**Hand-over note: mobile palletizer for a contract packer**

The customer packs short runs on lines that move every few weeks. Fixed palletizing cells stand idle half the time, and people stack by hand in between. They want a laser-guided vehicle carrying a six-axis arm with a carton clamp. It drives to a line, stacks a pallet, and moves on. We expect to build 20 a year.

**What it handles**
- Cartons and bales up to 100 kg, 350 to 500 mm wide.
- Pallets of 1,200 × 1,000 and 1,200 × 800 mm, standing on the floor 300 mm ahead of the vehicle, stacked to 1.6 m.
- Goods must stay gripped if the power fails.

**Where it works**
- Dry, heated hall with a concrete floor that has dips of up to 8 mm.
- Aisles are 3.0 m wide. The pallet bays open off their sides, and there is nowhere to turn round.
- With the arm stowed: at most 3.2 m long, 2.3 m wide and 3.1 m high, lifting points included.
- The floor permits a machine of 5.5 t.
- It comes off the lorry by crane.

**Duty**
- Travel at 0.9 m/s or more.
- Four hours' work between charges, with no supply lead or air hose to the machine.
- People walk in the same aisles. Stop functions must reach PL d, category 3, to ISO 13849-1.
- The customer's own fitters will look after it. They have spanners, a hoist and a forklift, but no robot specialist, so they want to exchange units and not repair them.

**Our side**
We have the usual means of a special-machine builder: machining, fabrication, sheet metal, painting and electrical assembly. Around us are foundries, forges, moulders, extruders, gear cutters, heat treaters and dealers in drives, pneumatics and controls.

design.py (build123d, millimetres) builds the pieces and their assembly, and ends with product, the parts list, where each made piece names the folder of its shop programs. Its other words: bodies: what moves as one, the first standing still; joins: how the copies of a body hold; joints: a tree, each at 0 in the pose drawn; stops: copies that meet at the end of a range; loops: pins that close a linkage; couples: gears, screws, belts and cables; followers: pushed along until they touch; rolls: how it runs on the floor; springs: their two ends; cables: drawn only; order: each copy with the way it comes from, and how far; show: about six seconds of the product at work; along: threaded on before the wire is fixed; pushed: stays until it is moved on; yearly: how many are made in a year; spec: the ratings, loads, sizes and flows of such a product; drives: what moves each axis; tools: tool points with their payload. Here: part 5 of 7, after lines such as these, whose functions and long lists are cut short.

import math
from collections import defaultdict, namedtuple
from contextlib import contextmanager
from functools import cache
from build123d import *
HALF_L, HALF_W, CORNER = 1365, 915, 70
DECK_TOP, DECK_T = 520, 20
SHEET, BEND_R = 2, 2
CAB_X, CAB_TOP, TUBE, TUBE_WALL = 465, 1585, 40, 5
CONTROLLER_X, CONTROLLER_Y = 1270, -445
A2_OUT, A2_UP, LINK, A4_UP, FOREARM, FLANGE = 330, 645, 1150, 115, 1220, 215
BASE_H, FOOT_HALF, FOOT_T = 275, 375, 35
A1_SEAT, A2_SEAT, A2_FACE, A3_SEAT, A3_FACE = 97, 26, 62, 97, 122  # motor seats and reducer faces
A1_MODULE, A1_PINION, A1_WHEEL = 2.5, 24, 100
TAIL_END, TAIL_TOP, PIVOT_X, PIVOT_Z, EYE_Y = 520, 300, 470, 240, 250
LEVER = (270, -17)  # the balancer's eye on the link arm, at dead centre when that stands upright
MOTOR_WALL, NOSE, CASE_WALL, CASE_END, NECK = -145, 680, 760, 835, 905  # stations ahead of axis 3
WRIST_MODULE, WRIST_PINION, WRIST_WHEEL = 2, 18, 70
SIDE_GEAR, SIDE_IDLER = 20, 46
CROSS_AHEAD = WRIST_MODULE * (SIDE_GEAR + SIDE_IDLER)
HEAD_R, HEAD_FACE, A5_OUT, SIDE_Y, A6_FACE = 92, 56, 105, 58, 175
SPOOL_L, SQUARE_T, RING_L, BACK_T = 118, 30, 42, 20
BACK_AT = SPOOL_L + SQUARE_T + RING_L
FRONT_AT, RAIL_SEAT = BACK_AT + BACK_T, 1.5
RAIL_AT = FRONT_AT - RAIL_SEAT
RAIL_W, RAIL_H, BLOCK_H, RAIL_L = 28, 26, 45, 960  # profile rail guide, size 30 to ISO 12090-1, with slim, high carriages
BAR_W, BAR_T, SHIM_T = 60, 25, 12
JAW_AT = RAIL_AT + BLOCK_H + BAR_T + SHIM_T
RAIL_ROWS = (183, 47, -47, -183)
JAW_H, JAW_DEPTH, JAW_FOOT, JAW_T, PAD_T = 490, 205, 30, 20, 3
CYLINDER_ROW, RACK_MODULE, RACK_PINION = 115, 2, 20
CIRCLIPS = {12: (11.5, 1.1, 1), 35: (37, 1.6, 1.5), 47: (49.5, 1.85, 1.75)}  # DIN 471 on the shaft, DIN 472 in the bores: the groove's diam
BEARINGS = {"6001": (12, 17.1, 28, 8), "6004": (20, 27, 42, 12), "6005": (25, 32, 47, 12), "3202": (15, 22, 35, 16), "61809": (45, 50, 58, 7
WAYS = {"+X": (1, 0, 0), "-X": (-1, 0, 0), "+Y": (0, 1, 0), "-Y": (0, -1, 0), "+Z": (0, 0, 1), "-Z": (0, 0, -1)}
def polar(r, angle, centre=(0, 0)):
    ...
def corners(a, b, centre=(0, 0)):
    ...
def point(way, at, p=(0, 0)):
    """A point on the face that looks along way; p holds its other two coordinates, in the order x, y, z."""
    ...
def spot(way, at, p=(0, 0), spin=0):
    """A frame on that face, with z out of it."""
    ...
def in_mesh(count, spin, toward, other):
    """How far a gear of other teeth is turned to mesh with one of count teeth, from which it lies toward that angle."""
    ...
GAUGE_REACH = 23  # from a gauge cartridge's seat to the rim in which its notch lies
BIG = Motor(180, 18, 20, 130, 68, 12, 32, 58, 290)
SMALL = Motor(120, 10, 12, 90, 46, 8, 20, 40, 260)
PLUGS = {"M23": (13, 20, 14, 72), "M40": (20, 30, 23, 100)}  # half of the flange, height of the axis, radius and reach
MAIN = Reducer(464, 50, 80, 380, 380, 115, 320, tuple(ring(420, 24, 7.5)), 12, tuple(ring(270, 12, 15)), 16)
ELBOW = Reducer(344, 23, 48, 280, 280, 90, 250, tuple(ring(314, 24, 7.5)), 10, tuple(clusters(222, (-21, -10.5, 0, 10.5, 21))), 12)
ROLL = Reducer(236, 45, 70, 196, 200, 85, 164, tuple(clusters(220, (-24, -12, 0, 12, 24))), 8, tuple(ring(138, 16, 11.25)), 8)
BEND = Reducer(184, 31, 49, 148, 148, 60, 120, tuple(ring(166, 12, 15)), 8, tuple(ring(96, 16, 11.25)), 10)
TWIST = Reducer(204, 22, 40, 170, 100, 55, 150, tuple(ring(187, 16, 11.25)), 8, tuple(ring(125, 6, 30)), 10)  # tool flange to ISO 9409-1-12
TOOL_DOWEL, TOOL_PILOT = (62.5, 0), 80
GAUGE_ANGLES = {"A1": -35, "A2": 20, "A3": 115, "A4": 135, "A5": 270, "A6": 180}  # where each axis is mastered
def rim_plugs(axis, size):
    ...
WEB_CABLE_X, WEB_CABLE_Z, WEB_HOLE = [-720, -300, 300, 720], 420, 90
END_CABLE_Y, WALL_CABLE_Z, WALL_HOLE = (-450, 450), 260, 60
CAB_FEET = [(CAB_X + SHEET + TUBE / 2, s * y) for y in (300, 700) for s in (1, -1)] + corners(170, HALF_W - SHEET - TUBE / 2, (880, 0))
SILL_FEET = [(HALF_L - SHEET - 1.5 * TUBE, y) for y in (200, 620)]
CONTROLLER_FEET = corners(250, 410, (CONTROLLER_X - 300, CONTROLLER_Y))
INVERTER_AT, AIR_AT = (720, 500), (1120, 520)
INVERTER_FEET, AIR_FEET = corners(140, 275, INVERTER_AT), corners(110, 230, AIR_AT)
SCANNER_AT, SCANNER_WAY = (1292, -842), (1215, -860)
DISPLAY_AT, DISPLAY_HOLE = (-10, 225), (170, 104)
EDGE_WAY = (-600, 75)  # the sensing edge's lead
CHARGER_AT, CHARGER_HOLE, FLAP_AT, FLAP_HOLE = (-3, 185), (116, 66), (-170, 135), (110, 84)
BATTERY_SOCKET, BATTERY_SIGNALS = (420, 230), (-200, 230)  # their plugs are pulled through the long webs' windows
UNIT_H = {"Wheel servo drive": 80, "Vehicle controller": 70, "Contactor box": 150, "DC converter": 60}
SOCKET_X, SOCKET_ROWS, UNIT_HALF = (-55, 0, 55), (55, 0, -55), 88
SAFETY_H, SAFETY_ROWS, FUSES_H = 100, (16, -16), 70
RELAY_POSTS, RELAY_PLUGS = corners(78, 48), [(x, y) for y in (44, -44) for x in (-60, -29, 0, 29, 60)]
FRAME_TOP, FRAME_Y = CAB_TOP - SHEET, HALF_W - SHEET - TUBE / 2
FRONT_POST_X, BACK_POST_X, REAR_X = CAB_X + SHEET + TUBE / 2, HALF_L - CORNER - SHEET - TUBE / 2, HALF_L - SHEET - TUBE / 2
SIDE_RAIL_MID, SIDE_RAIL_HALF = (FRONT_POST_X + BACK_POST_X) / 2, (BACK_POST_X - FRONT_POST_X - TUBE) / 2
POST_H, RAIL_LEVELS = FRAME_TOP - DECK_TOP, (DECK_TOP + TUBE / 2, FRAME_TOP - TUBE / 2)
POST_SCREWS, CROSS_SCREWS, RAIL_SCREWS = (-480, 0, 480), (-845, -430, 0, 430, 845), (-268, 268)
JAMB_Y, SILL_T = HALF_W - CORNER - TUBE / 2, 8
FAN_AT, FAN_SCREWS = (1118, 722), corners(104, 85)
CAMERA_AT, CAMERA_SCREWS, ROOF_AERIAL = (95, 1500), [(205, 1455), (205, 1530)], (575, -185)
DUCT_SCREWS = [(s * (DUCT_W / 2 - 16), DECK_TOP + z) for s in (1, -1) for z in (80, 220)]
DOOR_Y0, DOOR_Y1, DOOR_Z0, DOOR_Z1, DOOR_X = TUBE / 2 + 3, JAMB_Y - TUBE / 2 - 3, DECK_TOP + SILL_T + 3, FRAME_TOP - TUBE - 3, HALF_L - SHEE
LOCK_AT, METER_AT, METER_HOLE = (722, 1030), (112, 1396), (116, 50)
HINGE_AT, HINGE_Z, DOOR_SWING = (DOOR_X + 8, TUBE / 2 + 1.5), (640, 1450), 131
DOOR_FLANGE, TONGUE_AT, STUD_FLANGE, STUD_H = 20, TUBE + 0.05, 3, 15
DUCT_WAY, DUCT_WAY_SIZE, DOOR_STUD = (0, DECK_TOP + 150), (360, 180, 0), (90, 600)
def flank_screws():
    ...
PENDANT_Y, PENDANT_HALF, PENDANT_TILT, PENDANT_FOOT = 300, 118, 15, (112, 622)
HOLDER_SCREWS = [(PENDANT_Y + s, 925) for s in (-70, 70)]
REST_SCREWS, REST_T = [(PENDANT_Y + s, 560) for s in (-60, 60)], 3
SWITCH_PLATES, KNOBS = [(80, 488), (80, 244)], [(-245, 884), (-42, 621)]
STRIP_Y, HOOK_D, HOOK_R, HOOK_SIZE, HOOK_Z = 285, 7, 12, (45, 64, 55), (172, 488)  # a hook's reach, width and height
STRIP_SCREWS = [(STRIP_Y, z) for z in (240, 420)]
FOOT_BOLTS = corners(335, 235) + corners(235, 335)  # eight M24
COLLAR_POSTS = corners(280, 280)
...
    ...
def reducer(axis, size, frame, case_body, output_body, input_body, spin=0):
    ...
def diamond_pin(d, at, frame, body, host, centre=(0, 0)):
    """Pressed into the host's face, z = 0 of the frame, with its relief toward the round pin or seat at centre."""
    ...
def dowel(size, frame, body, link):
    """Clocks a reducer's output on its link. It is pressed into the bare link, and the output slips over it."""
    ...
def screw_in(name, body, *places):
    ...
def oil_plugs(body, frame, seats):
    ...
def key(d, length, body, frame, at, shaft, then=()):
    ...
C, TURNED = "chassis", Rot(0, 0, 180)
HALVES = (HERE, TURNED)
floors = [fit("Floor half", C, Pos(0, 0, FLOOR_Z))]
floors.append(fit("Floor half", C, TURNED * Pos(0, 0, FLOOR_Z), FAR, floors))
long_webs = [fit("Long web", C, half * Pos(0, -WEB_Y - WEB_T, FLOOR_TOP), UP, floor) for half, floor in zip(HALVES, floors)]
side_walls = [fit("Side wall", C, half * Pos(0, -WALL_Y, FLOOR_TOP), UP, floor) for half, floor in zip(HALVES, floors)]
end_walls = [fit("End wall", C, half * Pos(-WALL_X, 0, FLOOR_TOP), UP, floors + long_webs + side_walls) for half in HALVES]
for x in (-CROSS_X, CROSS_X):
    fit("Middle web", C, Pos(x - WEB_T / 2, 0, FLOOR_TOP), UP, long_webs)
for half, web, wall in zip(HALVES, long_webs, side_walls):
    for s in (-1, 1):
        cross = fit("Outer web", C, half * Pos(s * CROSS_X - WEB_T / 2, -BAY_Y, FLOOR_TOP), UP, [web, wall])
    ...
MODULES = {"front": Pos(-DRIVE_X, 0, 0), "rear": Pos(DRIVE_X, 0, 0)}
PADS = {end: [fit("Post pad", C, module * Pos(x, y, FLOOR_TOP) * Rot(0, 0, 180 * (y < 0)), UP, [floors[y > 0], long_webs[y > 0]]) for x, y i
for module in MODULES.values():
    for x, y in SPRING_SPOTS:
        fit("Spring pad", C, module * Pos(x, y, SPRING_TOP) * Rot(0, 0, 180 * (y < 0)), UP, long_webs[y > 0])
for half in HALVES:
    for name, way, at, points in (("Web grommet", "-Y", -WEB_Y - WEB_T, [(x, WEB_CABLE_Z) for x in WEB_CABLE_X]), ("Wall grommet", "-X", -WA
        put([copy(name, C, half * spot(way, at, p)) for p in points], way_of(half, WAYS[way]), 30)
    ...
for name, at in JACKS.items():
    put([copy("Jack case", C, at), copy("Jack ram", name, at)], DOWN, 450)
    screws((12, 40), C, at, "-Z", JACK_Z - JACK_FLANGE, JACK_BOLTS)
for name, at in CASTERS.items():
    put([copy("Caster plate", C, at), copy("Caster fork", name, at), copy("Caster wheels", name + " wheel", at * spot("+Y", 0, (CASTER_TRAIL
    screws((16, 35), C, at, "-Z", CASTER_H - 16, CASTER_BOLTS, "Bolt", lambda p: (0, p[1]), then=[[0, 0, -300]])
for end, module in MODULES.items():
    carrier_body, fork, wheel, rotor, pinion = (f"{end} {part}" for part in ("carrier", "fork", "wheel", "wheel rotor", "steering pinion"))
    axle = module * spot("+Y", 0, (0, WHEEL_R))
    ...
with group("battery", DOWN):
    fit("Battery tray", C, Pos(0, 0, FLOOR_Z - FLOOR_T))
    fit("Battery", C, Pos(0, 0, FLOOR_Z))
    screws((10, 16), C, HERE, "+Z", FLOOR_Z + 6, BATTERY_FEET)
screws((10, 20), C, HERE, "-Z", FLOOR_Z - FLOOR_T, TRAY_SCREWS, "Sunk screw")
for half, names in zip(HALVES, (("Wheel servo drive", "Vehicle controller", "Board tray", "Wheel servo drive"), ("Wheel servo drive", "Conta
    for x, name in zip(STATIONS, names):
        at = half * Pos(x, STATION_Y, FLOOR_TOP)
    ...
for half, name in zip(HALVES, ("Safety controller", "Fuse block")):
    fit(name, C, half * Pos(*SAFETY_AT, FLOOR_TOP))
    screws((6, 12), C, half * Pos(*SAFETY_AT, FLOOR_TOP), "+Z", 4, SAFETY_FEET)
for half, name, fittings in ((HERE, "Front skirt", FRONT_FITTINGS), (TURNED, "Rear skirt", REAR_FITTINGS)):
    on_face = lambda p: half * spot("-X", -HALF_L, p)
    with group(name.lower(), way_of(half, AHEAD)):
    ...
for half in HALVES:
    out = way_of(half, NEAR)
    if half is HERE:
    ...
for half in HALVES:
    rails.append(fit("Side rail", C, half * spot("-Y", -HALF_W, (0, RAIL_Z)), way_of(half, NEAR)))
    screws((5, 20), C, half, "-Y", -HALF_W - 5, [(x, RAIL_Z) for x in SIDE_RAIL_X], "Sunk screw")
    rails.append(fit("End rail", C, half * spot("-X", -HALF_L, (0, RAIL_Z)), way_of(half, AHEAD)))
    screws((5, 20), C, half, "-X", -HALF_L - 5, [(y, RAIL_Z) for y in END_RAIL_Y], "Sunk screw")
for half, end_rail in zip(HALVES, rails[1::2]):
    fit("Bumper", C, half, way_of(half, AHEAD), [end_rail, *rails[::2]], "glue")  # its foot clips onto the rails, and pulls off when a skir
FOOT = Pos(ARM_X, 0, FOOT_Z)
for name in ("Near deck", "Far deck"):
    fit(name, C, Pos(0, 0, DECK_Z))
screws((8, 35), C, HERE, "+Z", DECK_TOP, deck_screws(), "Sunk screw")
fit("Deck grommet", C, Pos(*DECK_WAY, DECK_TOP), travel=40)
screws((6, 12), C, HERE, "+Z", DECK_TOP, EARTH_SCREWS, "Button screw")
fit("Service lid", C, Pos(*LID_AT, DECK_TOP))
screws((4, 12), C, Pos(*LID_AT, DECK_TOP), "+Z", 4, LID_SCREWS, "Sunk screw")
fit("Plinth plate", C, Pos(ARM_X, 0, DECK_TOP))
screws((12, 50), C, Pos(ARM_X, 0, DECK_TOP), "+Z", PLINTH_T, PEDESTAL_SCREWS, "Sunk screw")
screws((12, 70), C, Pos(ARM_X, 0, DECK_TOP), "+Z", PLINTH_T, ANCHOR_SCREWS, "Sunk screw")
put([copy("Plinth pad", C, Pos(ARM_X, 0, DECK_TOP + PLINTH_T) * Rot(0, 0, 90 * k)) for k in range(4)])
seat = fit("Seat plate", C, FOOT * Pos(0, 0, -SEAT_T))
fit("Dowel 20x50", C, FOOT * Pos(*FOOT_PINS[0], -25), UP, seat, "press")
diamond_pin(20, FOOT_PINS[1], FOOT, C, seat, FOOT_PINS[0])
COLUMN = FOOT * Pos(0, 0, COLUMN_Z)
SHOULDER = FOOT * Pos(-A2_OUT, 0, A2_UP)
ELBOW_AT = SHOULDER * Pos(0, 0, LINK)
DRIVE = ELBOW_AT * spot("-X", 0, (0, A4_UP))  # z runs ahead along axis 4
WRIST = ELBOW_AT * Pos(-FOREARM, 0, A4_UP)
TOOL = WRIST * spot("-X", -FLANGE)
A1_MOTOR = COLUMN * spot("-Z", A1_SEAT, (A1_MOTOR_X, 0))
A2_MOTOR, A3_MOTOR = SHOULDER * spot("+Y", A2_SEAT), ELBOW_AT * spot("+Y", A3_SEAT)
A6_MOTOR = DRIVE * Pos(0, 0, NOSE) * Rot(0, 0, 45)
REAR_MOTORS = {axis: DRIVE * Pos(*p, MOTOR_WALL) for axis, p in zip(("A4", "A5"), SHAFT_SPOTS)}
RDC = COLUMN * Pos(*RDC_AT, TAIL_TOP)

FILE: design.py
with group("arm"):
    column = fit("Column", "column", COLUMN)
    shoulder_gearbox = SHOULDER * spot("+Y", A2_FACE)
    dowel(MAIN, shoulder_gearbox, "column", column)
    fit("Shaft seal", "column", COLUMN * Pos(0, 0, GEAR_ROOM_TOP), DOWN, column, "press")
    gearbox = FOOT * Pos(0, 0, BASE_H)
    with group("first reducer", DOWN):
        put(parts := reducer("A1", MAIN, gearbox, "column", C, "A1 centre gear"))
        fit("A1 centre gear", "A1 centre gear", COLUMN * Pos(0, 0, 42), UP, parts[2], "press")
        screw_in("Oil plug", "column", *[gearbox * place for place in rim_plugs("A1", MAIN)])
    screws((12, 50), "column", gearbox, "-Z", MAIN.z0, MAIN.case_holes)
    screws((20, 25), "column", COLUMN, "-Z", LUG_Z, [STOP_SCREW])
    oil_plugs("column", COLUMN, [("+Z", A1_SEAT - 2, p) for p in A1_PLUGS])
    with group("base", DOWN):
        base = fit("Base", C, FOOT)
        dowel(MAIN, gearbox, C, base)
        guard = fit("Cable tube", C, FOOT * Pos(0, 0, CABLE_TUBE_Z), UP, base, "glue")  # with an oil-tight retaining compound, which seals its seat
        fit("Tube bush", C, FOOT * Pos(0, 0, CABLE_TUBE_Z + CABLE_TUBE_L), UP, guard, "press")
        for p in LEDGE_PINS:
            fit("Dowel 20x50", C, FOOT * Pos(*p, LEDGE_TOP - 25), UP, base, "press")
        with group("stop channel"):
            stop_channel = fit("Collar top far", C, FOOT * Pos(0, 0, COLLAR_TOP), UP, fit("Track floor", C, FOOT * Pos(0, 0, LEDGE_TOP)))
        on_top = FOOT * Pos(0, 0, COLLAR_TOP + COLLAR_T)
        screws((12, 70), C, on_top, "+Z", 0, LEDGE_SCREWS, "Sunk screw")
        for s in (-1, 1):
            fit("Stop buffer", C, FOOT * Pos(0, 0, COLLAR_TOP) * Rot(0, 0, TRAIL_AT + s * (CHANNEL_HALF - BUFFER_SWEEP / 2)), UP, stop_channel, "glue")
        fit("Stop slider", "A1 stop", FOOT * Pos(0, 0, COLLAR_TOP + 0.1) * Rot(0, 0, TRAIL_AT))
        fit("Stop track", C, on_top)
        screws((10, 30), C, on_top, "+Z", TRACK_T, TRACK_SCREWS, "Sunk screw")
    screws((16, 55), C, FOOT, "-Z", BASE_H - 30, MAIN.out_holes)
    spin = in_mesh(A1_WHEEL, 0, 0, A1_PINION)
    with group("first motor"):
        put(parts := motor("Main", BIG, A1_MOTOR, "column", "A1 rotor", spin, **flank_plugs(180)))
        fit("A1 pinion", "A1 rotor", A1_MOTOR * Pos(0, 0, 25) * Rot(0, 0, spin), DOWN, parts[1], "press")
    motor_screws(BIG, A1_MOTOR, "column", 35)

    with group("link arm", FAR):
        fit("Link arm", "link arm", SHOULDER)
        put(parts := reducer("A2", MAIN, shoulder_gearbox, "link arm", "column", "A2 rotor"), NEAR)
        screws((12, 55), "link arm", SHOULDER, "-Y", A2_FACE + MAIN.z0, [p for p in MAIN.case_holes if p not in STOP_SCREWS])
        stop = SHOULDER * spot("-Y", A2_FACE + MAIN.z0)
        fit("Stop block", "link arm", stop, NEAR)
        screws((12, 90), "link arm", stop, "+Z", STOP_T, STOP_SCREWS)
        screw_in("Buffer", "link arm", *[stop * place for place in STOP_BUFFERS])
        fit("Entry bush", "link arm", SHOULDER * spot("+Y", ENTRY_Y), FAR, "Link arm-1", "press")
        connector = SHOULDER * spot("-X", LINK_EXIT_X, (LINK_EXIT_Y, LINK_EXIT_Z))
        fit("Elbow connector", "link arm", connector, AHEAD)
        screws((6, 12), "link arm", connector, "+Z", 4, LINK_EXIT_SCREWS)
        elbow_gearbox = ELBOW_AT * spot("+Y", A3_FACE)
        put(parts := reducer("A3", ELBOW, elbow_gearbox, "link arm", "forearm", "A3 rotor"), NEAR)
        screws((10, 40), "link arm", elbow_gearbox, "-Z", ELBOW.z0, ELBOW.case_holes)
        screw_in("Oil plug", "link arm", *[shoulder_gearbox * place for place in rim_plugs("A2", MAIN)], *[elbow_gearbox * place for place in rim_plugs("A3", ELBOW)])
    screws((16, 60), "column", SHOULDER, "-Y", A2_SEAT, MAIN.out_holes)
    screw_in("Gauge cartridge", "column", COLUMN * A2_GAUGE)
    put(motor("Main", BIG, A2_MOTOR, "column", "A2 rotor", 0, **flank_plugs(0)), NEAR)
    motor_screws(BIG, A2_MOTOR, "column", 35)

    pivot, lever = COLUMN * Pos(PIVOT_X, EYE_Y, PIVOT_Z), SHOULDER * Pos(point("+Y", EYE_Y, LEVER))
    BALANCER_WAY = Vector(lever.position - pivot.position).normalized()
    eye = lambda at: Plane(at.position + Vector(0, PIN_COLLAR + EYE_W / 2 + 0.2, 0), BALANCER_WAY, FAR).location
    pins = (("column", pivot), ("link arm", lever))
    put([copy("Balancer pin", body, at * spot("+Y", 0)) for body, at in pins], FAR)
    put([copy("Balancer barrel", "balancer", eye(pivot)), copy("Balancer rod", "balancer rod", eye(lever))], FAR)
    for body, at in pins:
        fit("Large washer M16", body, at * spot("+Y", PIN_END), FAR)
        screws((16, 100), body, at, "+Y", PIN_END + 3, [(0, 0)])

    LOOM_ARM = COLUMN * Pos(0, 0, LOOM_ARM_Z - LOOM_ARM_T)
    fit("Loom arm", "column", LOOM_ARM, path=[[0, 0, -20], [0, 400, 0]])
    screws((10, 35), "column", LOOM_ARM, "-Z", 0, LOOM_ARM_SCREWS)
    for clamp in (LOOM_ARM * spot("-Z", 0, at, spin) for at, spin in LOOM_CLAMPS):
        fit("Loom clamp", "column", clamp, DOWN, travel=60)
        screws((6, 16), "column", clamp, "+Z", 6, LOOM_SCREWS, travel=60)

    with group("converter box"):
        tray = fit("Converter tray", "column", RDC)
        for p in RDC_POSTS:
            fit("Standoff", "column", RDC * Pos(*p, 0), DOWN, tray, "press")
        for way, s in (("-Y", -1), ("+Y", 1)):
            press_nuts(tray, RDC, way, s * (RDC_W / 2 - SHEET), RDC_LID_SCREWS, "column")
        fitting("Converter socket", "column", RDC * spot("-Y", SHEET - RDC_W / 2, (30, 45)), 22)
    screws((6, 12), "column", COLUMN, "+Z", TAIL_TOP + SHEET, RDC_SCREWS, "Button screw")
    fit("Resolver board", "column", RDC * Pos(0, 0, 10))
    screws((3, 8), "column", RDC, "+Z", 11.6, RDC_POSTS, "Button screw")
    fit("Converter lid", "column", RDC)
    for way, s in (("-Y", -1), ("+Y", 1)):
        screws((5, 8), "column", RDC, way, s * RDC_W / 2, RDC_LID_SCREWS, "Button screw")

    with group("forearm", NEAR):
        forearm = fit("Forearm", "forearm", ELBOW_AT)
        dowel(ELBOW, elbow_gearbox, "forearm", forearm)
        screw_in("Buffer", "forearm", *[ELBOW_AT * place for place in ELBOW_BUFFERS])
        screw_in("Gauge cartridge", "forearm", ELBOW_AT * A3_GAUGE)
        LOOM_CLAMP, REEL = ELBOW_AT * spot("-Z", LOOM_Z, LOOM_AT), ELBOW_AT * spot("+Y", REEL_Y, REEL_AT)
        for name, frame, points in (("Loom clamp", LOOM_CLAMP, LOOM_SCREWS), ("Hose reel", REEL, REEL_SCREWS)):
            fit(name, "forearm", frame, way_of(frame))
            screws((6, 16), "forearm", frame, "+Z", 6, points, travel=60)
        with group("gear case", AHEAD):
            case = fit("Gear case", "forearm", DRIVE)
            diamond_pin(10, NOSE_DOWEL, DRIVE * Pos(0, 0, NOSE) * Rot(0, 180, 0), "forearm", case)
            oil_plugs("forearm", DRIVE, CASE_PLUGS)
            fit("Sleeve seal", "forearm", DRIVE * Pos(0, 0, REDUCING_SEAL), BEHIND, case, "press")
            for p in SHAFT_SPOTS:
                fit("Pinion seal", "forearm", DRIVE * Pos(*p, NOSE + 13), BEHIND, case, "press")
            with group("sixth motor", BEHIND):
                put(parts := motor("Wrist", SMALL, A6_MOTOR, "forearm", "A6 rotor", 135, [spot("-Z", -SMALL.length, (s * 15, s * 20), 180 * (s > 0)) for s in (1, -1)]))
                fit("Reducing sleeve", "A6 rotor", DRIVE * Pos(0, 0, REDUCING_AT), AHEAD, parts[1], "press")
            motor_screws(SMALL, A6_MOTOR, "forearm", 25)
            PINION_SPINS = {}
            for axis, p, toward in zip(("A4", "A5"), SHAFT_SPOTS, (45, 135)):
                body, PINION_SPINS[axis] = axis + " rotor", in_mesh(WRIST_WHEEL, 0, toward, WRIST_PINION)
                line = DRIVE * Pos(*p, 0) * Rot(0, 0, PINION_SPINS[axis])
                pair = [seat_bearing("6004", line * Pos(0, 0, z), body, "forearm", way) for z, way in ((NOSE, BEHIND), (CASE_WALL - 12, AHEAD))]
                pinion = fit(axis + " pinion", body, line, AHEAD, [rings[0] for rings in pair], "press")
                join(case, [rings[1] for rings in pair], "press")
                key(20, 25, body, line, SHAFT_TO + 5, pinion)
                with group(axis + " shaft", BEHIND):
                    shaft = fit("Connecting shaft", body, line * Pos(0, 0, SHAFT_FROM))
                    rear, front = line * Pos(0, 0, SHAFT_FROM - SLEEVE_BORE_L), line * Pos(0, 0, NOSE) * Rot(180, 0, 0)
                    for sleeve, way in ((rear, BEHIND), (front, AHEAD)):
                        fit("Coupling sleeve", body, sleeve, way, shaft, "press")
                screws((6, 6), body, front, "+Y", 16, [(0, SET_SCREW)], "Set screw", travel=4)
        screws((10, 100), "forearm", DRIVE, "+Z", CASE_WALL, NOSE_SCREWS)
    put([copy("Clamp segment", "forearm", ELBOW_AT * spot("-Y", A3_SEAT, spin=90 * k)) for k in range(4)], NEAR)
    screws((12, 55), "forearm", ELBOW_AT, "-Y", A3_SEAT - SEGMENT_T, ELBOW.out_holes)
    put(motor("Main", BIG, A3_MOTOR, "forearm", "A3 rotor", 0, **flank_plugs(180)), NEAR)
    motor_screws(BIG, A3_MOTOR, "forearm", 40)
    CLAMP = ELBOW_AT * spot("-Y", BOSS_Y, ELBOW_CLAMP)
    fit("Cable clamp", "forearm", CLAMP, NEAR)
    screws((6, 16), "forearm", CLAMP, "+Z", 8, [(0, 0)])

    def cross_shaft(body, housing_body, housing, frame, gear_path):
        mitre = fit("Mitre gear", body, frame, path=gear_path)
        with group(body, FAR):
            shaft = fit("Cross shaft", body, frame)
            fit("Shim 12", body, frame * Pos(0, 0, MITRE_BACK), NEAR)
            rings = seat_bearing("3202", frame * Pos(0, 0, CROSS_BEARING_Y), body, housing_body, FAR)
            for at in (16, SIDE_GEAR_Y + 2):
                key(12, 10, body, frame, at, shaft)
        join(shaft, [mitre, rings[0]], "press")
        join(housing, rings[1], "press")
        return shaft

    IDLER_SPIN = in_mesh(SIDE_GEAR, 0, 180, SIDE_IDLER)
    FIRST_CROSS, IDLER = WRIST * spot("+Y", 0), WRIST * spot("+Y", 0, (-CROSS_AHEAD / 2, 0), IDLER_SPIN)
    SECOND_CROSS = WRIST * spot("+Y", 0, (-CROSS_AHEAD, 0))
    inward = WRIST * spot("+X", 0, spin=180)
    roll = DRIVE * Pos(0, 0, NECK) * Rot(180, 0, 0)
    with group("wrist", AHEAD):
        housing = fit("Wrist housing", "wrist", WRIST)
        dowel(ROLL, roll, "wrist", housing)
        tube_front = seat_bearing("6005", inward * Pos(0, 0, TUBE_BEARING_X), "A5 tube", "wrist", BEHIND)
        join(tube_front[1], housing, "press")
        fit("Circlip 47", "wrist", inward * Pos(0, 0, TUBE_BEARING_X + 12), BEHIND)
        oil_plugs("wrist", WRIST, WRIST_PLUGS)
        screw_in("Gauge cartridge", "wrist", WRIST * spot(*A4_GAUGE))
        put(parts := reducer("A4", ROLL, roll, "forearm", "wrist", "A4 input"), BEHIND)
        screws((8, 30), "wrist", DRIVE, "+Z", NECK + 18, ROLL.out_holes, aside=outward)
        fit("A4 wheel", "A4 input", DRIVE * Pos(0, 0, A4_WHEEL_AT), BEHIND, parts[2], "press")
        with group("tube", BEHIND):
            tube = fit("A5 tube", "A5 tube", DRIVE * Pos(0, 0, TUBE_FROM))
            key(25, 18, "A5 tube", DRIVE, TUBE_FROM + 17, tube)
            fit("A5 wheel", "A5 tube", DRIVE * Pos(0, 0, A5_WHEEL_AT), BEHIND, tube, "press")
            tube_rear = seat_bearing("6005", DRIVE * Pos(0, 0, TUBE_FROM), "A5 tube", "forearm", BEHIND)
            for z, way in ((TUBE_FROM, BEHIND), (TUBE_TO - 10, AHEAD)):
                fit("Needle bearing", "A5 tube", DRIVE * Pos(0, 0, z), way, tube, "press")
        join(tube, [tube_rear[0], tube_front[0]], "press")
        fit("Pinion spacer", "A5 tube", inward * Pos(0, 0, PINION_BACK), path=[[-70, 0, 0], [0, -150, 0]])
        key(25, 18, "A5 tube", DRIVE, TUBE_TO - 30, tube)
        fit("A5 bevel pinion", "A5 tube", inward, to=tube, by="press", path=[[-45, 0, 0], [0, -150, 0]])
        with group("centre shaft", BEHIND, travel=520):
            centre = fit("Centre shaft", "A6 rotor", DRIVE * Pos(0, 0, CENTRE_FROM))
            fit("Thrust washer", "A6 rotor", DRIVE * Pos(0, 0, CLIP_AT), BEHIND)
            fit("Circlip 12", "A6 rotor", DRIVE * Pos(0, 0, CLIP_AT - CIRCLIPS[12][2]), BEHIND)
            key(12, 20, "A6 rotor", DRIVE, CENTRE_FROM + 1, centre)
        fit("Thrust washer", "A6 rotor", inward * Pos(0, 0, MITRE_BACK), path=[[-25, 0, 0], [0, -150, 0]])
        key(12, 10, "A6 rotor", DRIVE, CENTRE_TO - 11, centre, [[-25, 0, 0], [0, -150, 0]])
        fit("Mitre gear", "A6 rotor", inward, to=centre, by="press", path=[[-25, 0, 0], [0, -150, 0]])
        first_shaft = cross_shaft("A6 first shaft", "wrist", housing, FIRST_CROSS, [[-25, 0, 0], [0, -150, 0]])
        fit("Circlip 35", "wrist", FIRST_CROSS * Pos(0, 0, CROSS_BEARING_Y + 16), FAR)
        bend = WRIST * spot("+Y", -A5_OUT)
        with group("fifth reducer", NEAR):
            put(parts := reducer("A5", BEND, bend, "wrist", "swing", "A5 input"))
            fit("Shim 25", "A5 input", WRIST * spot("-Y", -WHEEL_BACK), FAR)
            key(25, 14, "A5 input", bend, BEND.length + 2, parts[2])
            fit("A5 bevel wheel", "A5 input", WRIST * spot("-Y", 0), FAR, parts[2], "press")
        screws((8, 30), "wrist", bend, "-Z", BEND.z0, BEND.case_holes)
        with group("swing body", NEAR):
            swing = fit("Swing body", "swing", WRIST)
            dowel(BEND, bend, "swing", swing)
            oil_plugs("swing", WRIST, SWING_PLUGS)
            second_shaft = cross_shaft("A6 second shaft", "swing", swing, SECOND_CROSS, [[-120, 0, 0]])
            twist = WRIST * spot("+X", -FLANGE)
            with group("sixth reducer", AHEAD):
                put(parts := reducer("A6", TWIST, twist, "swing", "flange", "A6 input"))
                fit("Shim 12", "A6 input", WRIST * spot("-X", -CROSS_AHEAD - MITRE_BACK), BEHIND)
                key(12, 10, "A6 input", twist, TWIST.length + 2, parts[2])
                fit("Mitre gear", "A6 input", WRIST * spot("-X", -CROSS_AHEAD, spin=180), BEHIND, parts[2], "press")
            screws((8, 30), "swing", twist, "-Z", TWIST.z0, TWIST.case_holes)
        screws((10, 30), "swing", WRIST, "-Y", COVER_Y + SCREW_WELL_H, BEND.out_holes)
        screw_in("Gauge cartridge", "swing", WRIST * spot(*A5_GAUGE))
        fit("Wrist cover", "swing", WRIST * spot("-Y", COVER_Y), NEAR)
        screws((5, 14), "swing", WRIST, "-Y", COVER_Y - COVER_RIM, COVER_SCREWS, "Button screw")
        fit("Seal track", "wrist", FIRST_CROSS * Pos(0, 0, SIDE_Y), FAR, housing, "glue")  # with an oil-tight retaining compound
        with group("side case", FAR):
            side = fit("Side case", "swing", FIRST_CROSS)
            support = seat_bearing("61809", FIRST_CROSS * Pos(0, 0, SWIVEL_TOP - BEARINGS["61809"][3]), "wrist", "swing", NEAR)
            fit("Swivel seal", "swing", FIRST_CROSS * Pos(0, 0, SIDE_Y + 0.5), NEAR, side, "press")
        join(support[0], housing, "press")
        join(support[1], side, "press")
        pin = fit("Idler pin", "swing", IDLER, FAR, side, "press")
        with group("idler", FAR):
            idler = fit("Idler gear", "A6 idler", IDLER * Pos(0, 0, SIDE_GEAR_Y))
            put(rings := bearing("6001", IDLER * Pos(0, 0, SIDE_GEAR_Y + 3), "swing", "A6 idler"), FAR)
        join(rings[0], pin, "press")
        join(rings[1], idler, "press")
        for body, frame, shaft in (("A6 first shaft", FIRST_CROSS, first_shaft), ("A6 second shaft", SECOND_CROSS, second_shaft)):
            fit("Side gear", body, frame * Pos(0, 0, SIDE_GEAR_Y), FAR, shaft, "press")
        with group("side lid", FAR):
            lid = fit("Side lid", "swing", FIRST_CROSS * Pos(0, 0, SIDE_TOP))
            ends = [seat_bearing("6001", frame * Pos(0, 0, SIDE_TOP), body, "swing", NEAR) for body, frame in (("A6 first shaft", FIRST_CROSS), ("A6 second shaft", SECOND_CROSS))]
        for rings, shaft in zip(ends, (first_shaft, second_shaft)):
            join(rings[0], shaft, "press")
            join(rings[1], lid, "press")
        fit("Guide plate", "swing", FIRST_CROSS * Pos(0, 0, SIDE_TOP + LID_T), FAR)
        screws((6, 70), "swing", FIRST_CROSS, "+Z", GUIDE_SEAT, SIDE_BOLTS)
        screws((6, 20), "swing", FIRST_CROSS, "+Z", SIDE_TOP + LID_T, SIDE_LID_SCREWS)
        oil_plugs("swing", FIRST_CROSS, [("+Z", SIDE_TOP + LID_T, LID_PLUG)])
    screws((8, 40), "forearm", roll, "-Z", ROLL.z0, ROLL.case_holes, aside=outward)
    fit("Guide arm", "wrist", WRIST, FAR)
    screws((8, 70), "wrist", WRIST, "+Y", GUIDE_SEAT, NECK_SCREWS)
    for body, points in (("wrist", NECK_GUIDES), ("swing", SWING_GUIDES)):
        screw_in("Conduit guide", body, *[WRIST * spot("+Y", GUIDE_SEAT, p) for p in points])
    # The pinions turn freely while the wrist finds its mesh; their motors follow it
    for axis, frame in REAR_MOTORS.items():
        put(motor("Wrist", SMALL, frame, "forearm", axis + " rotor", PINION_SPINS[axis], [spot("-Y", 2 - SMALL.flange / 2, (x, -0.76 * SMALL.length), 90) for x in (-14.5, 14.5)]), BEHIND)
        motor_screws(SMALL, frame, "forearm", 25)
for p in FOOT_BOLTS:
    fit("Washer M24", C, FOOT * Pos(*p, FOOT_T), path=[[0, 0, 10], [*p, 0]])
screws((24, 140), C, FOOT, "+Z", FOOT_T + 4, FOOT_BOLTS, "Bolt", outward)

# ---- Connection box and collar
with group("connection box", BEHIND):
    box_back = fit("Box back", C, FOOT)
    press_nuts(box_back, FOOT, "+X", BOX_BACK, [*PLATE_SCREWS, BOX_EARTH])
    screws((5, 8), C, FOOT, "+X", BOX_BACK, [BOX_EARTH], "Button screw")
    press_nuts(box_back, FOOT, "+Z", BOX_TOP - SHEET, BOX_SCREWS)
    for p in BOX_SOCKETS:
        fitting("Base socket", C, FOOT * spot("+X", BOX_BACK, p), 50)
    fit("Box plate", C, FOOT, BEHIND)
    screws((5, 8), C, FOOT, "+X", BOX_BACK + SHEET, PLATE_SCREWS, "Button screw")
screws((8, 16), C, FOOT, "+Z", FOOT_T + SHEET, BOX_BOLTS, aside=lambda p: (abs(p[1]), p[1]))
with group("box hood", path=[[0, 0, 8], [400, 0, 0]]):
    press_nuts(fit("Box hood", C, FOOT), FOOT, "+Z", BOX_TOP, HOOD_SCREWS)
    screws((5, 8), C, FOOT, "+Z", BOX_TOP, HOOD_SCREWS)
screws((5, 8), C, FOOT, "+Z", BOX_TOP, BOX_SCREWS)
for p in COLLAR_POSTS:
    fit("Collar post", C, FOOT * Pos(*p, FOOT_T), path=[[0, 0, 26], [*p, 0]])

for s, name in ((-1, "near collar"), (1, "far collar")):
    with group(name, (0, s, 0)):
        shelf = fit("Collar shelf", C, FOOT * Pos(0, 0, COLLAR_MID) if s < 0 else FOOT * Pos(0, 0, COLLAR_MID + COLLAR_T) * Rot(180, 0, 0))
        fit("Collar lower web", C, FOOT * spot("-Y", s * LOWER_WEB_Y + 7.5, (0, LOWER_WEB_Z)), DOWN, shelf)
        fit("Collar gusset", C, FOOT * Plane((-345 + 7.5 * s, s * 310, COLLAR_MID), (0, -s, 0), (-s, 0, 0)).location, DOWN, shelf)
        if s < 0:
            web = fit("Collar upper web", C, FOOT * spot("-Y", 39.5 - COLLAR_NEAR, (0, COLLAR_MID + COLLAR_T)), UP, shelf)
            top = fit("Collar top near", C, FOOT * Pos(0, 0, COLLAR_TOP), UP, web)
            post = on_top * Rot(0, 0, GAUGE_ANGLES["A1"]) * Pos(MAIN.flange / 2 + GAUGE_REACH, 0, 0)
            fit("Gauge post", C, post, UP, top)
            screw_in("Gauge cartridge", C, post * spot("+X", 0, (0, GAUGE_POST_Z)))
    screws((16, 50), C, FOOT, "+Z", COLLAR_MID + COLLAR_T, [p for p in COLLAR_POSTS if p[1] * s > 0], "Bolt", outward)
    for i in (-1, 1):
        with group(f"fork loop {len(PLACES['Fork loop']) + 1}", (0, s, 0)):
            foot = fit("Fork foot", C, FOOT * Pos(-i * LOOP_BOLTS[0][0], -s * LOOP_BOLTS[0][1], FOOT_T) * Rot(0, 0, 180 * (i > 0)))
            fit("Fork loop", C, FOOT * Plane((i * LOOP_X - 7.5 * s, s * FOOT_HALF, FOOT_T), (0, s, 0), (s, 0, 0)).location, UP, foot)
        screws((16, 40), C, FOOT, "+Z", FOOT_T + 15, [(-i * x, -s * y) for x, y in LOOP_BOLTS], "Bolt", lambda p: (0, s))

# ---- Cabinet
CONTROLLER = Pos(CONTROLLER_X, CONTROLLER_Y, DECK_TOP)
on_door = lambda p, out=0: CONTROLLER * spot("+X", out, p)
knobs = [copy(name, C, on_door(p)) for name, p in zip(("Controller main switch", "Controller knob"), KNOBS)]
plates, levers = [copy("Controller switch plate", C, on_door(p)) for p in SWITCH_PLATES], [copy("Controller switch lever", C, on_door((y - 62, z), 6)) for y, z in SWITCH_PLATES]
put([controller := copy("Controller", C, CONTROLLER), *knobs, *plates, *levers])
join(controller, knobs + plates, "press")  # the controller is bought with its knobs and levers on it; they turn on their switches
for plate, handle in zip(plates, levers):
    join(plate, handle, "press")
screws((8, 20), C, HERE, "+Z", DECK_TOP + 6, CONTROLLER_FEET)
for name, at, feet in (("Inverter", INVERTER_AT, INVERTER_FEET), ("Air unit", AIR_AT, AIR_FEET)):
    fit(name, C, Pos(*at, DECK_TOP))
    screws((8, 20), C, HERE, "+Z", DECK_TOP + 6, feet)
with group("cabinet frame"):
    upright = lambda x, s: Pos(x, s * FRAME_Y, DECK_TOP + POST_H / 2) * Rot(0, 0, 180 * (s > 0)) * Rot(0, 90, 0)
    near_post = fit("Corner post", C, upright(FRONT_POST_X, -1))
    cross = [fit("Cross rail", C, Pos(FRONT_POST_X, 0, z) * Rot(0, 0, -90), FAR, near_post) for z in RAIL_LEVELS]
    back_posts = []
    for s, post in ((-1, near_post), (1, fit("Corner post", C, upright(FRONT_POST_X, 1), FAR, cross))):
        flank = [fit("Flank rail", C, Pos(SIDE_RAIL_MID, s * FRAME_Y, z) * Rot(0, 0, 180 * (s > 0)), BEHIND, post) for z in RAIL_LEVELS]
        back_posts.append(fit("Corner post", C, upright(BACK_POST_X, s), BEHIND, flank))
    cross.append(fit("Cross rail", C, Pos(BACK_POST_X, 0, RAIL_LEVELS[1]) * Rot(0, 0, -90), UP, back_posts))
    roof = fit("Roof", C, Pos(0, 0, FRAME_TOP), UP, cross[1:])
    lintel = fit("Lintel", C, Pos(REAR_X, 0, RAIL_LEVELS[1]) * Rot(0, 0, 90), DOWN, roof)
    door_posts = [fit("Door post", C, Pos(REAR_X, y, (DECK_TOP + SILL_T + FRAME_TOP - TUBE) / 2) * Rot(0, 90, 0) * Rot(90, 0, 0), DOWN, lintel) for y in (0, JAMB_Y)]
    fit("Sill", C, Pos(REAR_X, 0, DECK_TOP), DOWN, door_posts)
    fit("Door stop", C, Pos(DOOR_X - DOOR_FLANGE - 15, JAMB_Y - TUBE / 2, LOCK_AT[1] + 200), NEAR, door_posts[1])
    with group("door", BEHIND):
        door = fit("Door", "door")
        earth = spot("-X", DOOR_X - SHEET, DOOR_STUD)
        fit("Earth stud", "door", earth, AHEAD, door, travel=20)
        fit("Nut M6", "door", earth * Pos(0, 0, STUD_FLANGE), AHEAD, travel=20)
        for z in HINGE_Z:
            put(leaves := [copy("Hinge pin leaf", C, Pos(*HINGE_AT, z)), copy("Hinge eye leaf", "door", Pos(*HINGE_AT, z))], BEHIND)
            join(leaves[0], door_posts[0], "weld")
            join(leaves[1], door, "weld")
    LOCK = spot("+X", DOOR_X, LOCK_AT)
    put([copy("Lock case", "door", LOCK), copy("Lock cam", "lock", LOCK)], BEHIND)
    fit("Panel nut M22", "door", LOCK * spot("-Z", -SHEET), AHEAD, travel=60)
    fit("Lock tongue", "lock", LOCK * Pos(0, 0, -TONGUE_AT - 4), AHEAD, travel=20)
    fit("Large washer M6", "lock", LOCK * spot("-Z", -TONGUE_AT - 4), AHEAD, travel=20)
    screws((6, 12), "lock", LOCK, "-Z", -TONGUE_AT - 5.6, [(0, 0)])
    inset("Door meter", "door", spot("+X", DOOR_X, METER_AT), METER_HOLE)
    fitting("Roof aerial", C, spot("+Z", CAB_TOP, ROOF_AERIAL), 16)
screws((8, 20), C, HERE, "+Z", DECK_TOP + TUBE_WALL, CAB_FEET, aside=lambda p: (0, p[1]) if abs(p[1]) == FRAME_Y else (-1, 0), lift=TUBE)
screws((8, 25), C, HERE, "+Z", DECK_TOP + SILL_T, SILL_FEET, "Sunk screw")
CAMERA = Pos(CAB_X, *CAMERA_AT)
with group("front wall", path=[[-20, 0, 0], [0, 0, 1200]]):
    fit("Front panel", C)
    fit("Grommet", C, spot("-X", CAB_X, CAMERA_AT), AHEAD, travel=20)
    fit("Duct grommet", C, spot("-X", CAB_X, DUCT_WAY), AHEAD, travel=20)
    with group("duct", AHEAD):
        press_nuts(fit("Duct", C), HERE, "+X", CAB_X, DUCT_SCREWS)
    screws((5, 8), C, HERE, "+X", CAB_X + SHEET, DUCT_SCREWS, "Button screw")
    with group("camera", AHEAD):
        press_nuts(fit("Camera bracket", C), HERE, "+X", CAB_X, CAMERA_SCREWS)
        fit("Camera", C, CAMERA, NEAR)
        screws((5, 12), C, CAMERA, "+Y", 62 + SHEET, [(-50, -35), (-50, 25)], "Button screw")
    screws((5, 8), C, HERE, "+X", CAB_X + SHEET, CAMERA_SCREWS, "Button screw")
screws((5, 8), C, HERE, "-X", CAB_X, [(y, z) for y in CROSS_SCREWS for z in RAIL_LEVELS if y or z > 1000], "Button screw")
for name, way, s in (("Near panel", "-Y", -1), ("Far panel", "+Y", 1)):
    with group(name.lower(), WAYS[way]):
        fit(name, C)
        fit("Fan", C, spot("+Y" if s < 0 else "-Y", s * (HALF_W - SHEET), FAN_AT), (0, -s, 0))
        screws((4, 10), C, HERE, way, s * HALF_W, [(FAN_AT[0] + a, FAN_AT[1] + b) for a, b in FAN_SCREWS], "Button screw")
    screws((5, 8), C, HERE, way, s * HALF_W, flank_screws(), "Button screw")
for name, points, t, z in (("Hook strip", STRIP_SCREWS, SHEET, HOOK_Z[0]), ("Cable rest", REST_SCREWS, REST_T, HOOK_Z[1])):
    with group(name.lower(), BEHIND):
        fit("Cable hook", C, CONTROLLER * Pos(t, STRIP_Y, z), BEHIND, fit(name, C, CONTROLLER))
    screws((6, 12), C, CONTROLLER, "+X", t, points, "Button screw")
holder = fit("Pendant holder", C, CONTROLLER, BEHIND)
screws((6, 12), C, CONTROLLER, "+X", SHEET, HOLDER_SCREWS, "Button screw")
PENDANT = CONTROLLER * Pos(PENDANT_FOOT[0], PENDANT_Y, PENDANT_FOOT[1]) * Rot(0, -PENDANT_TILT, 0) * spot("+X", 0)
put(parts := [copy(name, C, PENDANT) for name in ("Pendant", "Pendant screen", "Pendant stop")], path=[way_of(PENDANT, (0, 40, 0)), way_of(PENDANT, (0, 0, 300))])
join(parts[0], holder, "rests")

# ---- Gripper
G = "flange"
with group("tool spool", AHEAD):
    spool = fit("Tool spool", G, TOOL, AHEAD)
    diamond_pin(10, TOOL_DOWEL, TOOL * Rot(0, 180, 0), G, spool)
    diamond_pin(10, SPOOL_DOWEL, TOOL * Pos(0, 0, SPOOL_L), G, spool)
screws((10, 30), G, TOOL, "+Z", 15, TWIST.out_holes)
fit("Square plate", G, TOOL * Pos(0, 0, SPOOL_L), AHEAD)
put([copy("Washer M12", G, TOOL * Pos(*p, SPOOL_L + SQUARE_T)) for p in SPOOL_BOLTS], AHEAD)  # of 300 HV
screws((12, 60), G, TOOL, "+Z", SPOOL_L + SQUARE_T + 2.5, SPOOL_BOLTS)
fit("Tool ring", G, TOOL * Pos(0, 0, SPOOL_L + SQUARE_T), AHEAD)
put([copy("Tool sleeve", G, TOOL * Pos(*p, SPOOL_L + SQUARE_T)) for p in SLEEVE_BOLTS], AHEAD)
JAWS = {"near jaw": TOOL, "far jaw": TOOL * TURNED}
with group("gripper", AHEAD):
    fit("Back plate", G, TOOL * Pos(0, 0, BACK_AT))
    CENTRING = TOOL * Pos(0, 0, FRONT_AT + SHOULDER_H + 0.15)
    fit("Pinion post", G, TOOL * Pos(0, 0, FRONT_AT), AHEAD)
    with group("centring pinion", AHEAD):
        fit("Pinion bush", "centring pinion", CENTRING, AHEAD, fit("Centring pinion", "centring pinion", CENTRING), "press")
    fit("Large washer M10", G, CENTRING * Pos(0, 0, CENTRING_W + 0.15), AHEAD)
    screws((10, 65), G, CENTRING, "+Z", CENTRING_W + 2.65, [(0, 0)])
    for jaw, frame in JAWS.items():
        for y in RAIL_ROWS[::2]:
            kind, rail = "Outer" if abs(y) > 100 else "Inner", frame * Pos(0, y, RAIL_AT)
            put([copy(kind + " rail", G, rail), *[copy("Carriage", jaw, rail * Pos(x, 0, 0)) for x in BLOCK_X]], AHEAD)
            with group(f"slide {len(PLACES['Slide bar']) + 1}", AHEAD):
                fit("Slide bar", jaw, rail * Pos(0, 0, BLOCK_H))
                if kind == "Inner":
                    fit("Rack", jaw, rail, BEHIND)
                    screws((6, 35), jaw, rail, "+Z", BLOCK_H + BAR_T, RACK_SCREWS, "Button screw")
            screws((8, 35), jaw, rail, "+Z", BLOCK_H + BAR_T, [(x + a, b) for x in BLOCK_X for a, b in BLOCK_SCREWS], "Button screw")
            for way, s in (("+X", 1), ("-X", -1)):
                for name, t in (("Rail end plate", 0), ("Rail buffer", END_PLATE_T)):
                    fit(name, G, rail * spot(way, s * (RAIL_L / 2 + t), (0, RAIL_H / 2)), way_of(rail, WAYS[way]))
        cylinder = frame * Pos(0, CYLINDER_ROW, FRONT_AT)
        put([copy("Cylinder barrel", G, cylinder), copy("Cylinder rod", jaw, cylinder)], AHEAD)
        screws((8, 30), G, cylinder, "-Z", -BACK_T, CYLINDER_SCREWS, "Sunk screw")
    screws((8, 25), G, TOOL, "-Z", BACK_AT + 8.5, rail_screws())
    for jaw, frame in JAWS.items():
        fit("End bar", G, frame * Pos(END_BAR_X, 0, RAIL_AT), BEHIND)
        screws((8, 60), G, frame, "-Z", RAIL_AT - 47, [(END_BAR_X, y) for y in RAIL_ROWS], "Button screw")
        root = frame * Pos(JAW_X, 0, JAW_AT)
        fit("Rod lug", jaw, root * Pos(0, CYLINDER_ROW, 0), AHEAD)
        screws((10, 90), jaw, root, "+X", 106, [(CYLINDER_ROW, FRONT_AT + ROD_Z - JAW_AT)])
        put([copy("Jaw shim", jaw, root * Pos(0, y, -SHIM_T)) for y in RAIL_ROWS[::2]], AHEAD)
        with group(jaw, AHEAD):
            fit("Jaw foot", jaw, root)
            blade = fit("Jaw", jaw, root, AHEAD)
            screws((10, 40), jaw, root, "-X", 0, BLADE_SCREWS, "Sunk screw")
        screws((10, 60), jaw, root, "+Z", JAW_FOOT, [(x, y) for x in JAW_SCREW_X for y in RAIL_ROWS[::2]])
        screws((10, 45), jaw, root, "+Z", JAW_FOOT, [(x, CYLINDER_ROW) for x in JAW_SCREW_X])
        fit("Jaw pad", jaw, root, AHEAD, blade, "glue")
    VALVES = TOOL * Pos(*VALVE_AT, BACK_AT) * Rot(180, 0, 0)
    fit("Valve block", G, VALVES, BEHIND)
    screws((5, 16), G, VALVES, "+Z", 6, VALVE_SCREWS)
screws((10, 90), G, TOOL, "-Z", SPOOL_L, RING_BOLTS, aside=outward)
screws((16, 90), G, TOOL, "-Z", SPOOL_L, SLEEVE_BOLTS, aside=outward)
GLAND = TOOL * spot("-Z", SPOOL_L, GLAND_AT)
fit("Conduit gland", G, GLAND, FAR)
screws((5, 16), G, GLAND, "+Z", 6, GLAND_SCREWS)


SHEATH, MOTOR_LEAD, AIR_LINE, PLUS, EARTH = "black rubber", "#e8821e rubber", "#2a2c30 plastic", "#c0281e rubber", "#9bbf2a plastic"
CABLES = []


def via(body, frame, *points):
    return [(body, (frame * Pos(*p)).position) for p in points]


def along(*points):
    return via(C, HERE, *points)


def leave(name, n, p, way, run):
    """From a point of a copy straight out."""
    body = next(body for body, ones in BODIES.items() if f"{name}-{n}" in ones)
    return via(body, PLACES[name][n - 1], p, tuple(Vector(p) + Vector(way) * run))


def motor_plug(kind, n, run):
    _, height, _, reach = PLUGS["M23"]
    return leave(kind + " motor plug", n, (reach, 0, height), (1, 0, 0), run)


def power_plug(kind, n, run):
    _, height, _, reach = PLUGS["M40"]
    return leave(kind + " motor power plug", n, (reach, 0, height), (1, 0, 0), run)


def beside(route, u, v):
    """The same way, u and v off its middle, for one lead of a loom."""
    ways = [(b - a).normalized() for (_, a), (_, b) in zip(route, route[1:])]
    first = Plane((0, 0, 0), z_dir=ways[0])
    off, shifted = first.x_dir * u + first.y_dir * v, []
    for (body, p), a, b in zip(route, ways[:1] + ways, ways + ways[-1:]):
        shifted.append((body, p + off - a * (off.dot(b) / (1 + a.dot(b)))))
        off -= (a + b) * (off.dot(b) / (1 + a.dot(b)))
    return shifted


def lead(d, start, *middle, end, finish=SHEATH):
    """A cable from one terminal to another, with its corners bent to 3.3 diameters."""
    route = [*start, *[stop for part in middle for stop in part], *end[::-1]]
    ways = [(b - a).normalized() for (_, a), (_, b) in zip(route, route[1:])]
    stops = [(*route[0], ways[0])]
    for (body, p), a, b in zip(route[1:], ways, ways[1:]):
        back = 3.3 * d * math.tan(math.radians(a.get_angle(b)) / 2)
        stops += [(body, p - a * back, a), (body, p + b * back, b)] if back > 0.5 else [(body, p, b)]
    stops.append((*route[-1], ways[-1]))
    CABLES.append({"d": d, "finish": finish, "through": [[body, [round(v, 1) for v in p], [round(v, 3) for v in way]] for body, p, way in stops]})


# ---- Under the deck
def sockets(name, n, height, rows, pitch):
    """The free sockets of a unit, one after another."""
    return (leave(name, n, (x + s, y, height + 14), UP, 30)[:1] for y in rows for x in SOCKET_X for s in pitch)


LANES = (330 + 3 * (k % 32) for k in range(999))
CONTROL = sockets("Vehicle controller", 1, UNIT_H["Vehicle controller"], SOCKET_ROWS, (-13, 0, 13))
POWER = sockets("Contactor box", 1, UNIT_H["Contactor box"], SOCKET_ROWS, (-10, 10))
LOW_VOLTS = sockets("DC converter", 1, UNIT_H["DC converter"], SOCKET_ROWS[:1], (0,))
AUXILIARY = sockets("DC converter", 1, UNIT_H["DC converter"], SOCKET_ROWS[:1], (-13, 13))
SAFETY = sockets("Safety controller", 1, SAFETY_H, SAFETY_ROWS, (-14, 0, 14))
FUSED = sockets("Fuse block", 1, FUSES_H, (0,), (-11, 11))
SERVOS = {n: sockets("Wheel servo drive", n, UNIT_H["Wheel servo drive"], SOCKET_ROWS[:1], (-10, 10)) for n in (1, 2, 3, 4)}
RELAYS = (leave("Stop relay board", 1, (*p, 1.6), UP, 30)[:1] for p in RELAY_PLUGS)
SPREAD = (polar(6 + 3 * (k % 4), 137 * k) for k in range(999))


def rise(socket, z=None):
    """From a socket up into a lane of its bay."""
    (_, p), = socket
    return socket + along((p.X, p.Y, z or next(LANES)))


def lane_to(run, x):
    p = run[-1][1]
    return run[:-1 if abs(x - p.X) < 90 else None] + along((x, p.Y, p.Z))


def web_way(socket, s):
    """From a socket to the long web's hole at s x 300, and through it."""
    u, v = next(SPREAD)
    run = rise(socket, WEB_CABLE_Z + 8 + v)
    return lane_to(run, s * 300 + u), s * 300 + u, WEB_CABLE_Z + 8 + v


def across(socket, s, other):
    """Over the battery to a socket in the other bay."""
    run, x, z = web_way(socket, s)
    return {"start": run, "end": lane_to(rise(other, z), x)}


def to_bay_end(socket, s, side):
    """Along a bay, past the casters; first over the battery, if the socket lies in the other bay."""
    if socket[0][1].Y * side > 0:
        run = rise(socket)
        p = run[-1][1]
        return lane_to(run + along((p.X + s * 100, side * 640, p.Z)) * (abs(p.Y) > 680), s * 1080)
    run, x, z = web_way(socket, s)
    return lane_to(run + along((x, side * 620 + 3 * next(SPREAD)[0], z)), s * 1080)


def to_wall(socket, s, side, corner):
    """Out through the end wall, and on behind the skirt if it is for a corner."""
    u, v = next(SPREAD)
    way = [(s * 1190, side * 450 + u, WALL_CABLE_Z + v), (s * 1285, side * 450 + u, WALL_CABLE_Z + v)]
    return to_bay_end(socket, s, side) + along(*way, *[(s * 1285, side * 770, WALL_CABLE_Z + v)] * corner)


def to_cabinet(socket, x, y, z):
    run, gate, level = web_way(socket, 1)
    return run + along((gate, y, level + 12), (x, y, level + 12), (x, y, z))


for s, finish in ((-1, PLUS), (1, SHEATH)):
    x, z, u = BATTERY_SOCKET[0] + 17 * s, BATTERY_SOCKET[1], 9 * s
    lead(18, along((x, 240, z), (x, 400, z), (x, 400, 425)), end=rise(next(POWER), 425), finish=finish)
    lead(14, leave("Charging plate", 1, (u, CHARGER_HOLE[1] / 2, -28), (0, 1, 0), 85), along((1330, 450 + u, 270), (1160, 450 + u, 255), (1080, 470 + u, 360), (560, 470 + u, 380)),
         end=rise(next(POWER), 380), finish=finish)
for x, y, z, finish in ((560, 60, 790, PLUS), (585, 85, 820, SHEATH)):
    lead(17, to_cabinet(next(POWER), x, y, z), end=along((720, 250, z), (720, y, z)), finish=finish)
for n, s in ((1, -1), (2, 1)):
    lead(13, **across(next(POWER), s, next(SERVOS[n])))
    lead(5, rise(next(CONTROL), 300), end=rise(next(SERVOS[n]), 300))
for n, s in ((3, 1), (4, -1)):
    lead(10, rise(next(POWER), 320), end=rise(next(SERVOS[n]), 320))
    lead(5, **across(next(CONTROL), s, next(SERVOS[n])))
for servo, s in zip(SERVOS.values(), (-1, 1, 1, -1)):
    socket = next(servo)
    lead(5, **(across(next(SAFETY), s, socket) if socket[0][1].Y > 0 else {"start": rise(next(SAFETY), 310), "end": rise(socket, 310)}))
for n, (s, side) in enumerate(corners(1, 1), 1):
    for d, source, z in ((8, POWER, 440), (5, CONTROL, 420), (5, SAFETY, 400)):
        lead(d, to_bay_end(next(source), s, side), end=leave("Jack case", n, (0, -40 * side, z), (0, -side, 0), 70))
lead(10, rise(next(POWER), 290), end=rise(next(LOW_VOLTS), 290))
lead(12, rise(next(LOW_VOLTS), 230), end=rise(next(FUSED), 230))
lead(8, **across(next(FUSED), -1, next(CONTROL)))
lead(6, **across(next(FUSED), 1, next(RELAYS)))
for n, (s, side) in enumerate(((1, -1), (-1, -1), (-1, 1), (1, 1)), 1):
    lead(5, to_wall(next(RELAYS), s, side, True), end=leave("Stop button", n, (0, 0, -40), DOWN, 24))
    lead(5, to_wall(next(CONTROL), s, side, True), end=leave("Corner lamp", n, (0, 0, -12), DOWN, 50))
for n, (half, s) in enumerate(zip(HALVES, (-1, 1)), 1):
    lead(4, to_wall(next(RELAYS), s, -1, False), end=via(C, half, (-HALF_L, *EDGE_WAY), (-1300, *EDGE_WAY), (-1300, EDGE_WAY[0], 325)))
    lead(5, to_wall(next(SAFETY), s, s, True), end=leave("Scanner base", n, (-30, 0, 40), AHEAD, 30) + via(C, half, *[(-SCANNER_WAY[0], SCANNER_WAY[1], z) for z in (390, 275)]))
    for name, source, depth, run in (("Start button", SAFETY, 30, 35), ("Key switch", AUXILIARY, 35, 30), ("Aerial", CONTROL, 12, 50), ("Buzzer", CONTROL, 25, 40)):
        end = leave(name, n, (0, 0, -depth), DOWN, run)
        way = to_wall(next(source), s, -1, False)
        lead(5, way, along((s * 1290, -380, 325), (s * 1290, end[1][1].Y, 325)), end=end)
    module, (fork, traction, steering) = MODULES[("front", "rear")[n - 1]], (f"{('front', 'rear')[n - 1]} fork", SERVOS[n], SERVOS[5 - n])
    for d, start, x, servo, side in ((19, power_plug("Traction", n, 90) + via(fork, module, (190, -84, 262), (40, -84, 262)), 40, traction, -1),
                                     (6, motor_plug("Traction", n, 30) + via(fork, module, (175, 120, 270), (175, -74, 245), (-34, -74, 245)), -34, traction, -1),
                                     (10, leave("Steering motor case", n, (-40, 0, -150), AHEAD, 50) + via(fork, module, (-90, -100, 190), (-42, -88, 235)), -42, steering, 1)):
        top, y = WEB_CABLE_Z + 20 + d / 2, start[-1][1].Y
        lead(d, start, via(fork, module, (x, y, top), (x, 45, top)), along((s * (720 + x / 4), 0, top)), end=lane_to(rise(next(servo), WEB_CABLE_Z + 10), s * (720 + x / 4)), finish=MOTOR_LEAD)
lead(6, to_wall(next(CONTROL), -1, -1, False), along((-1340, -380, 325)), end=leave("Display", 1, (0, DISPLAY_HOLE[1] / 2, -25), (0, 1, 0), 48))
lead(6, to_wall(next(CONTROL), 1, -1, False), along((1300, -380, 315)), end=leave("Service socket", 1, (0, FLAP_HOLE[1] / 2, -40), (0, 1, 0), 138))
lead(6, **across(next(RELAYS), 1, next(POWER)))
lead(7, rise(next(RELAYS), 280), end=rise(next(SAFETY), 280))
lead(6, rise(next(SAFETY), 270), end=rise(next(CONTROL), 270))
lead(5, to_wall(next(CONTROL), 1, -1, False), along((1290, -380, 300)), end=leave("Docking sensor", 1, (0, 0, -30), DOWN, 40))
lead(6, to_wall(next(CONTROL), 1, -1, False), along((1337, -380, 280)), end=leave("Charging plate", 1, (-40, CHARGER_HOLE[1] / 2, -28), (0, 1, 0), 62))
x, z = BATTERY_SIGNALS
lead(6, along((x, -255, z), (x, -400, z), (x, -400, 285)), end=rise(next(CONTROL), 285))

# ---- Cabinet
BACK_X, SIDE_Y0 = CONTROLLER_X - 560, CONTROLLER_Y + 395
lead(7, to_cabinet(next(RELAYS), 545, 120, 960), end=along((BACK_X, -120, 960), (545, -120, 960)))
lead(7, to_cabinet(next(CONTROL), 560, 130, 1000), end=along((BACK_X, -120, 1000), (560, -120, 1000)))
lead(7, to_cabinet(next(SAFETY), 575, 140, 1040), end=along((BACK_X, -120, 1040), (575, -120, 1040)))
lead(5, to_cabinet(next(FUSED), 580, 180, 860), end=along((660, 250, 860), (660, 180, 860)))
lead(6, to_cabinet(next(CONTROL), 545, CAMERA_AT[0] + 15, 1400), end=along((CAB_X - 20, *CAMERA_AT), (545, *CAMERA_AT)))
lead(5, to_cabinet(next(CONTROL), ROOF_AERIAL[0], 70, 1450), end=leave("Roof aerial", 1, (0, 0, -14), DOWN, 100))
lead(5, to_cabinet(next(CONTROL), 590, 150, 600), along((1290, 60, 600), (1300, 30, 1000)), end=leave("Door meter", 1, (0, 0, -30), DOWN, 30) + via("door", HERE, (1303, 40, 1330)))
for s, y in ((-1, 140), (1, 180)):
    lead(5, to_cabinet(next(FUSED), 540, y, 620), end=along((FAN_AT[0] - 114, s * 888, FAN_AT[1]), (540, s * 888, FAN_AT[1])))
lead(20, along((800, 250, 900)), end=along((800, SIDE_Y0, 900)), finish=MOTOR_LEAD)
lead(10, along((INVERTER_AT[0] + 150, 450, 855)), end=along((AIR_AT[0] - 70, 450, 855)))
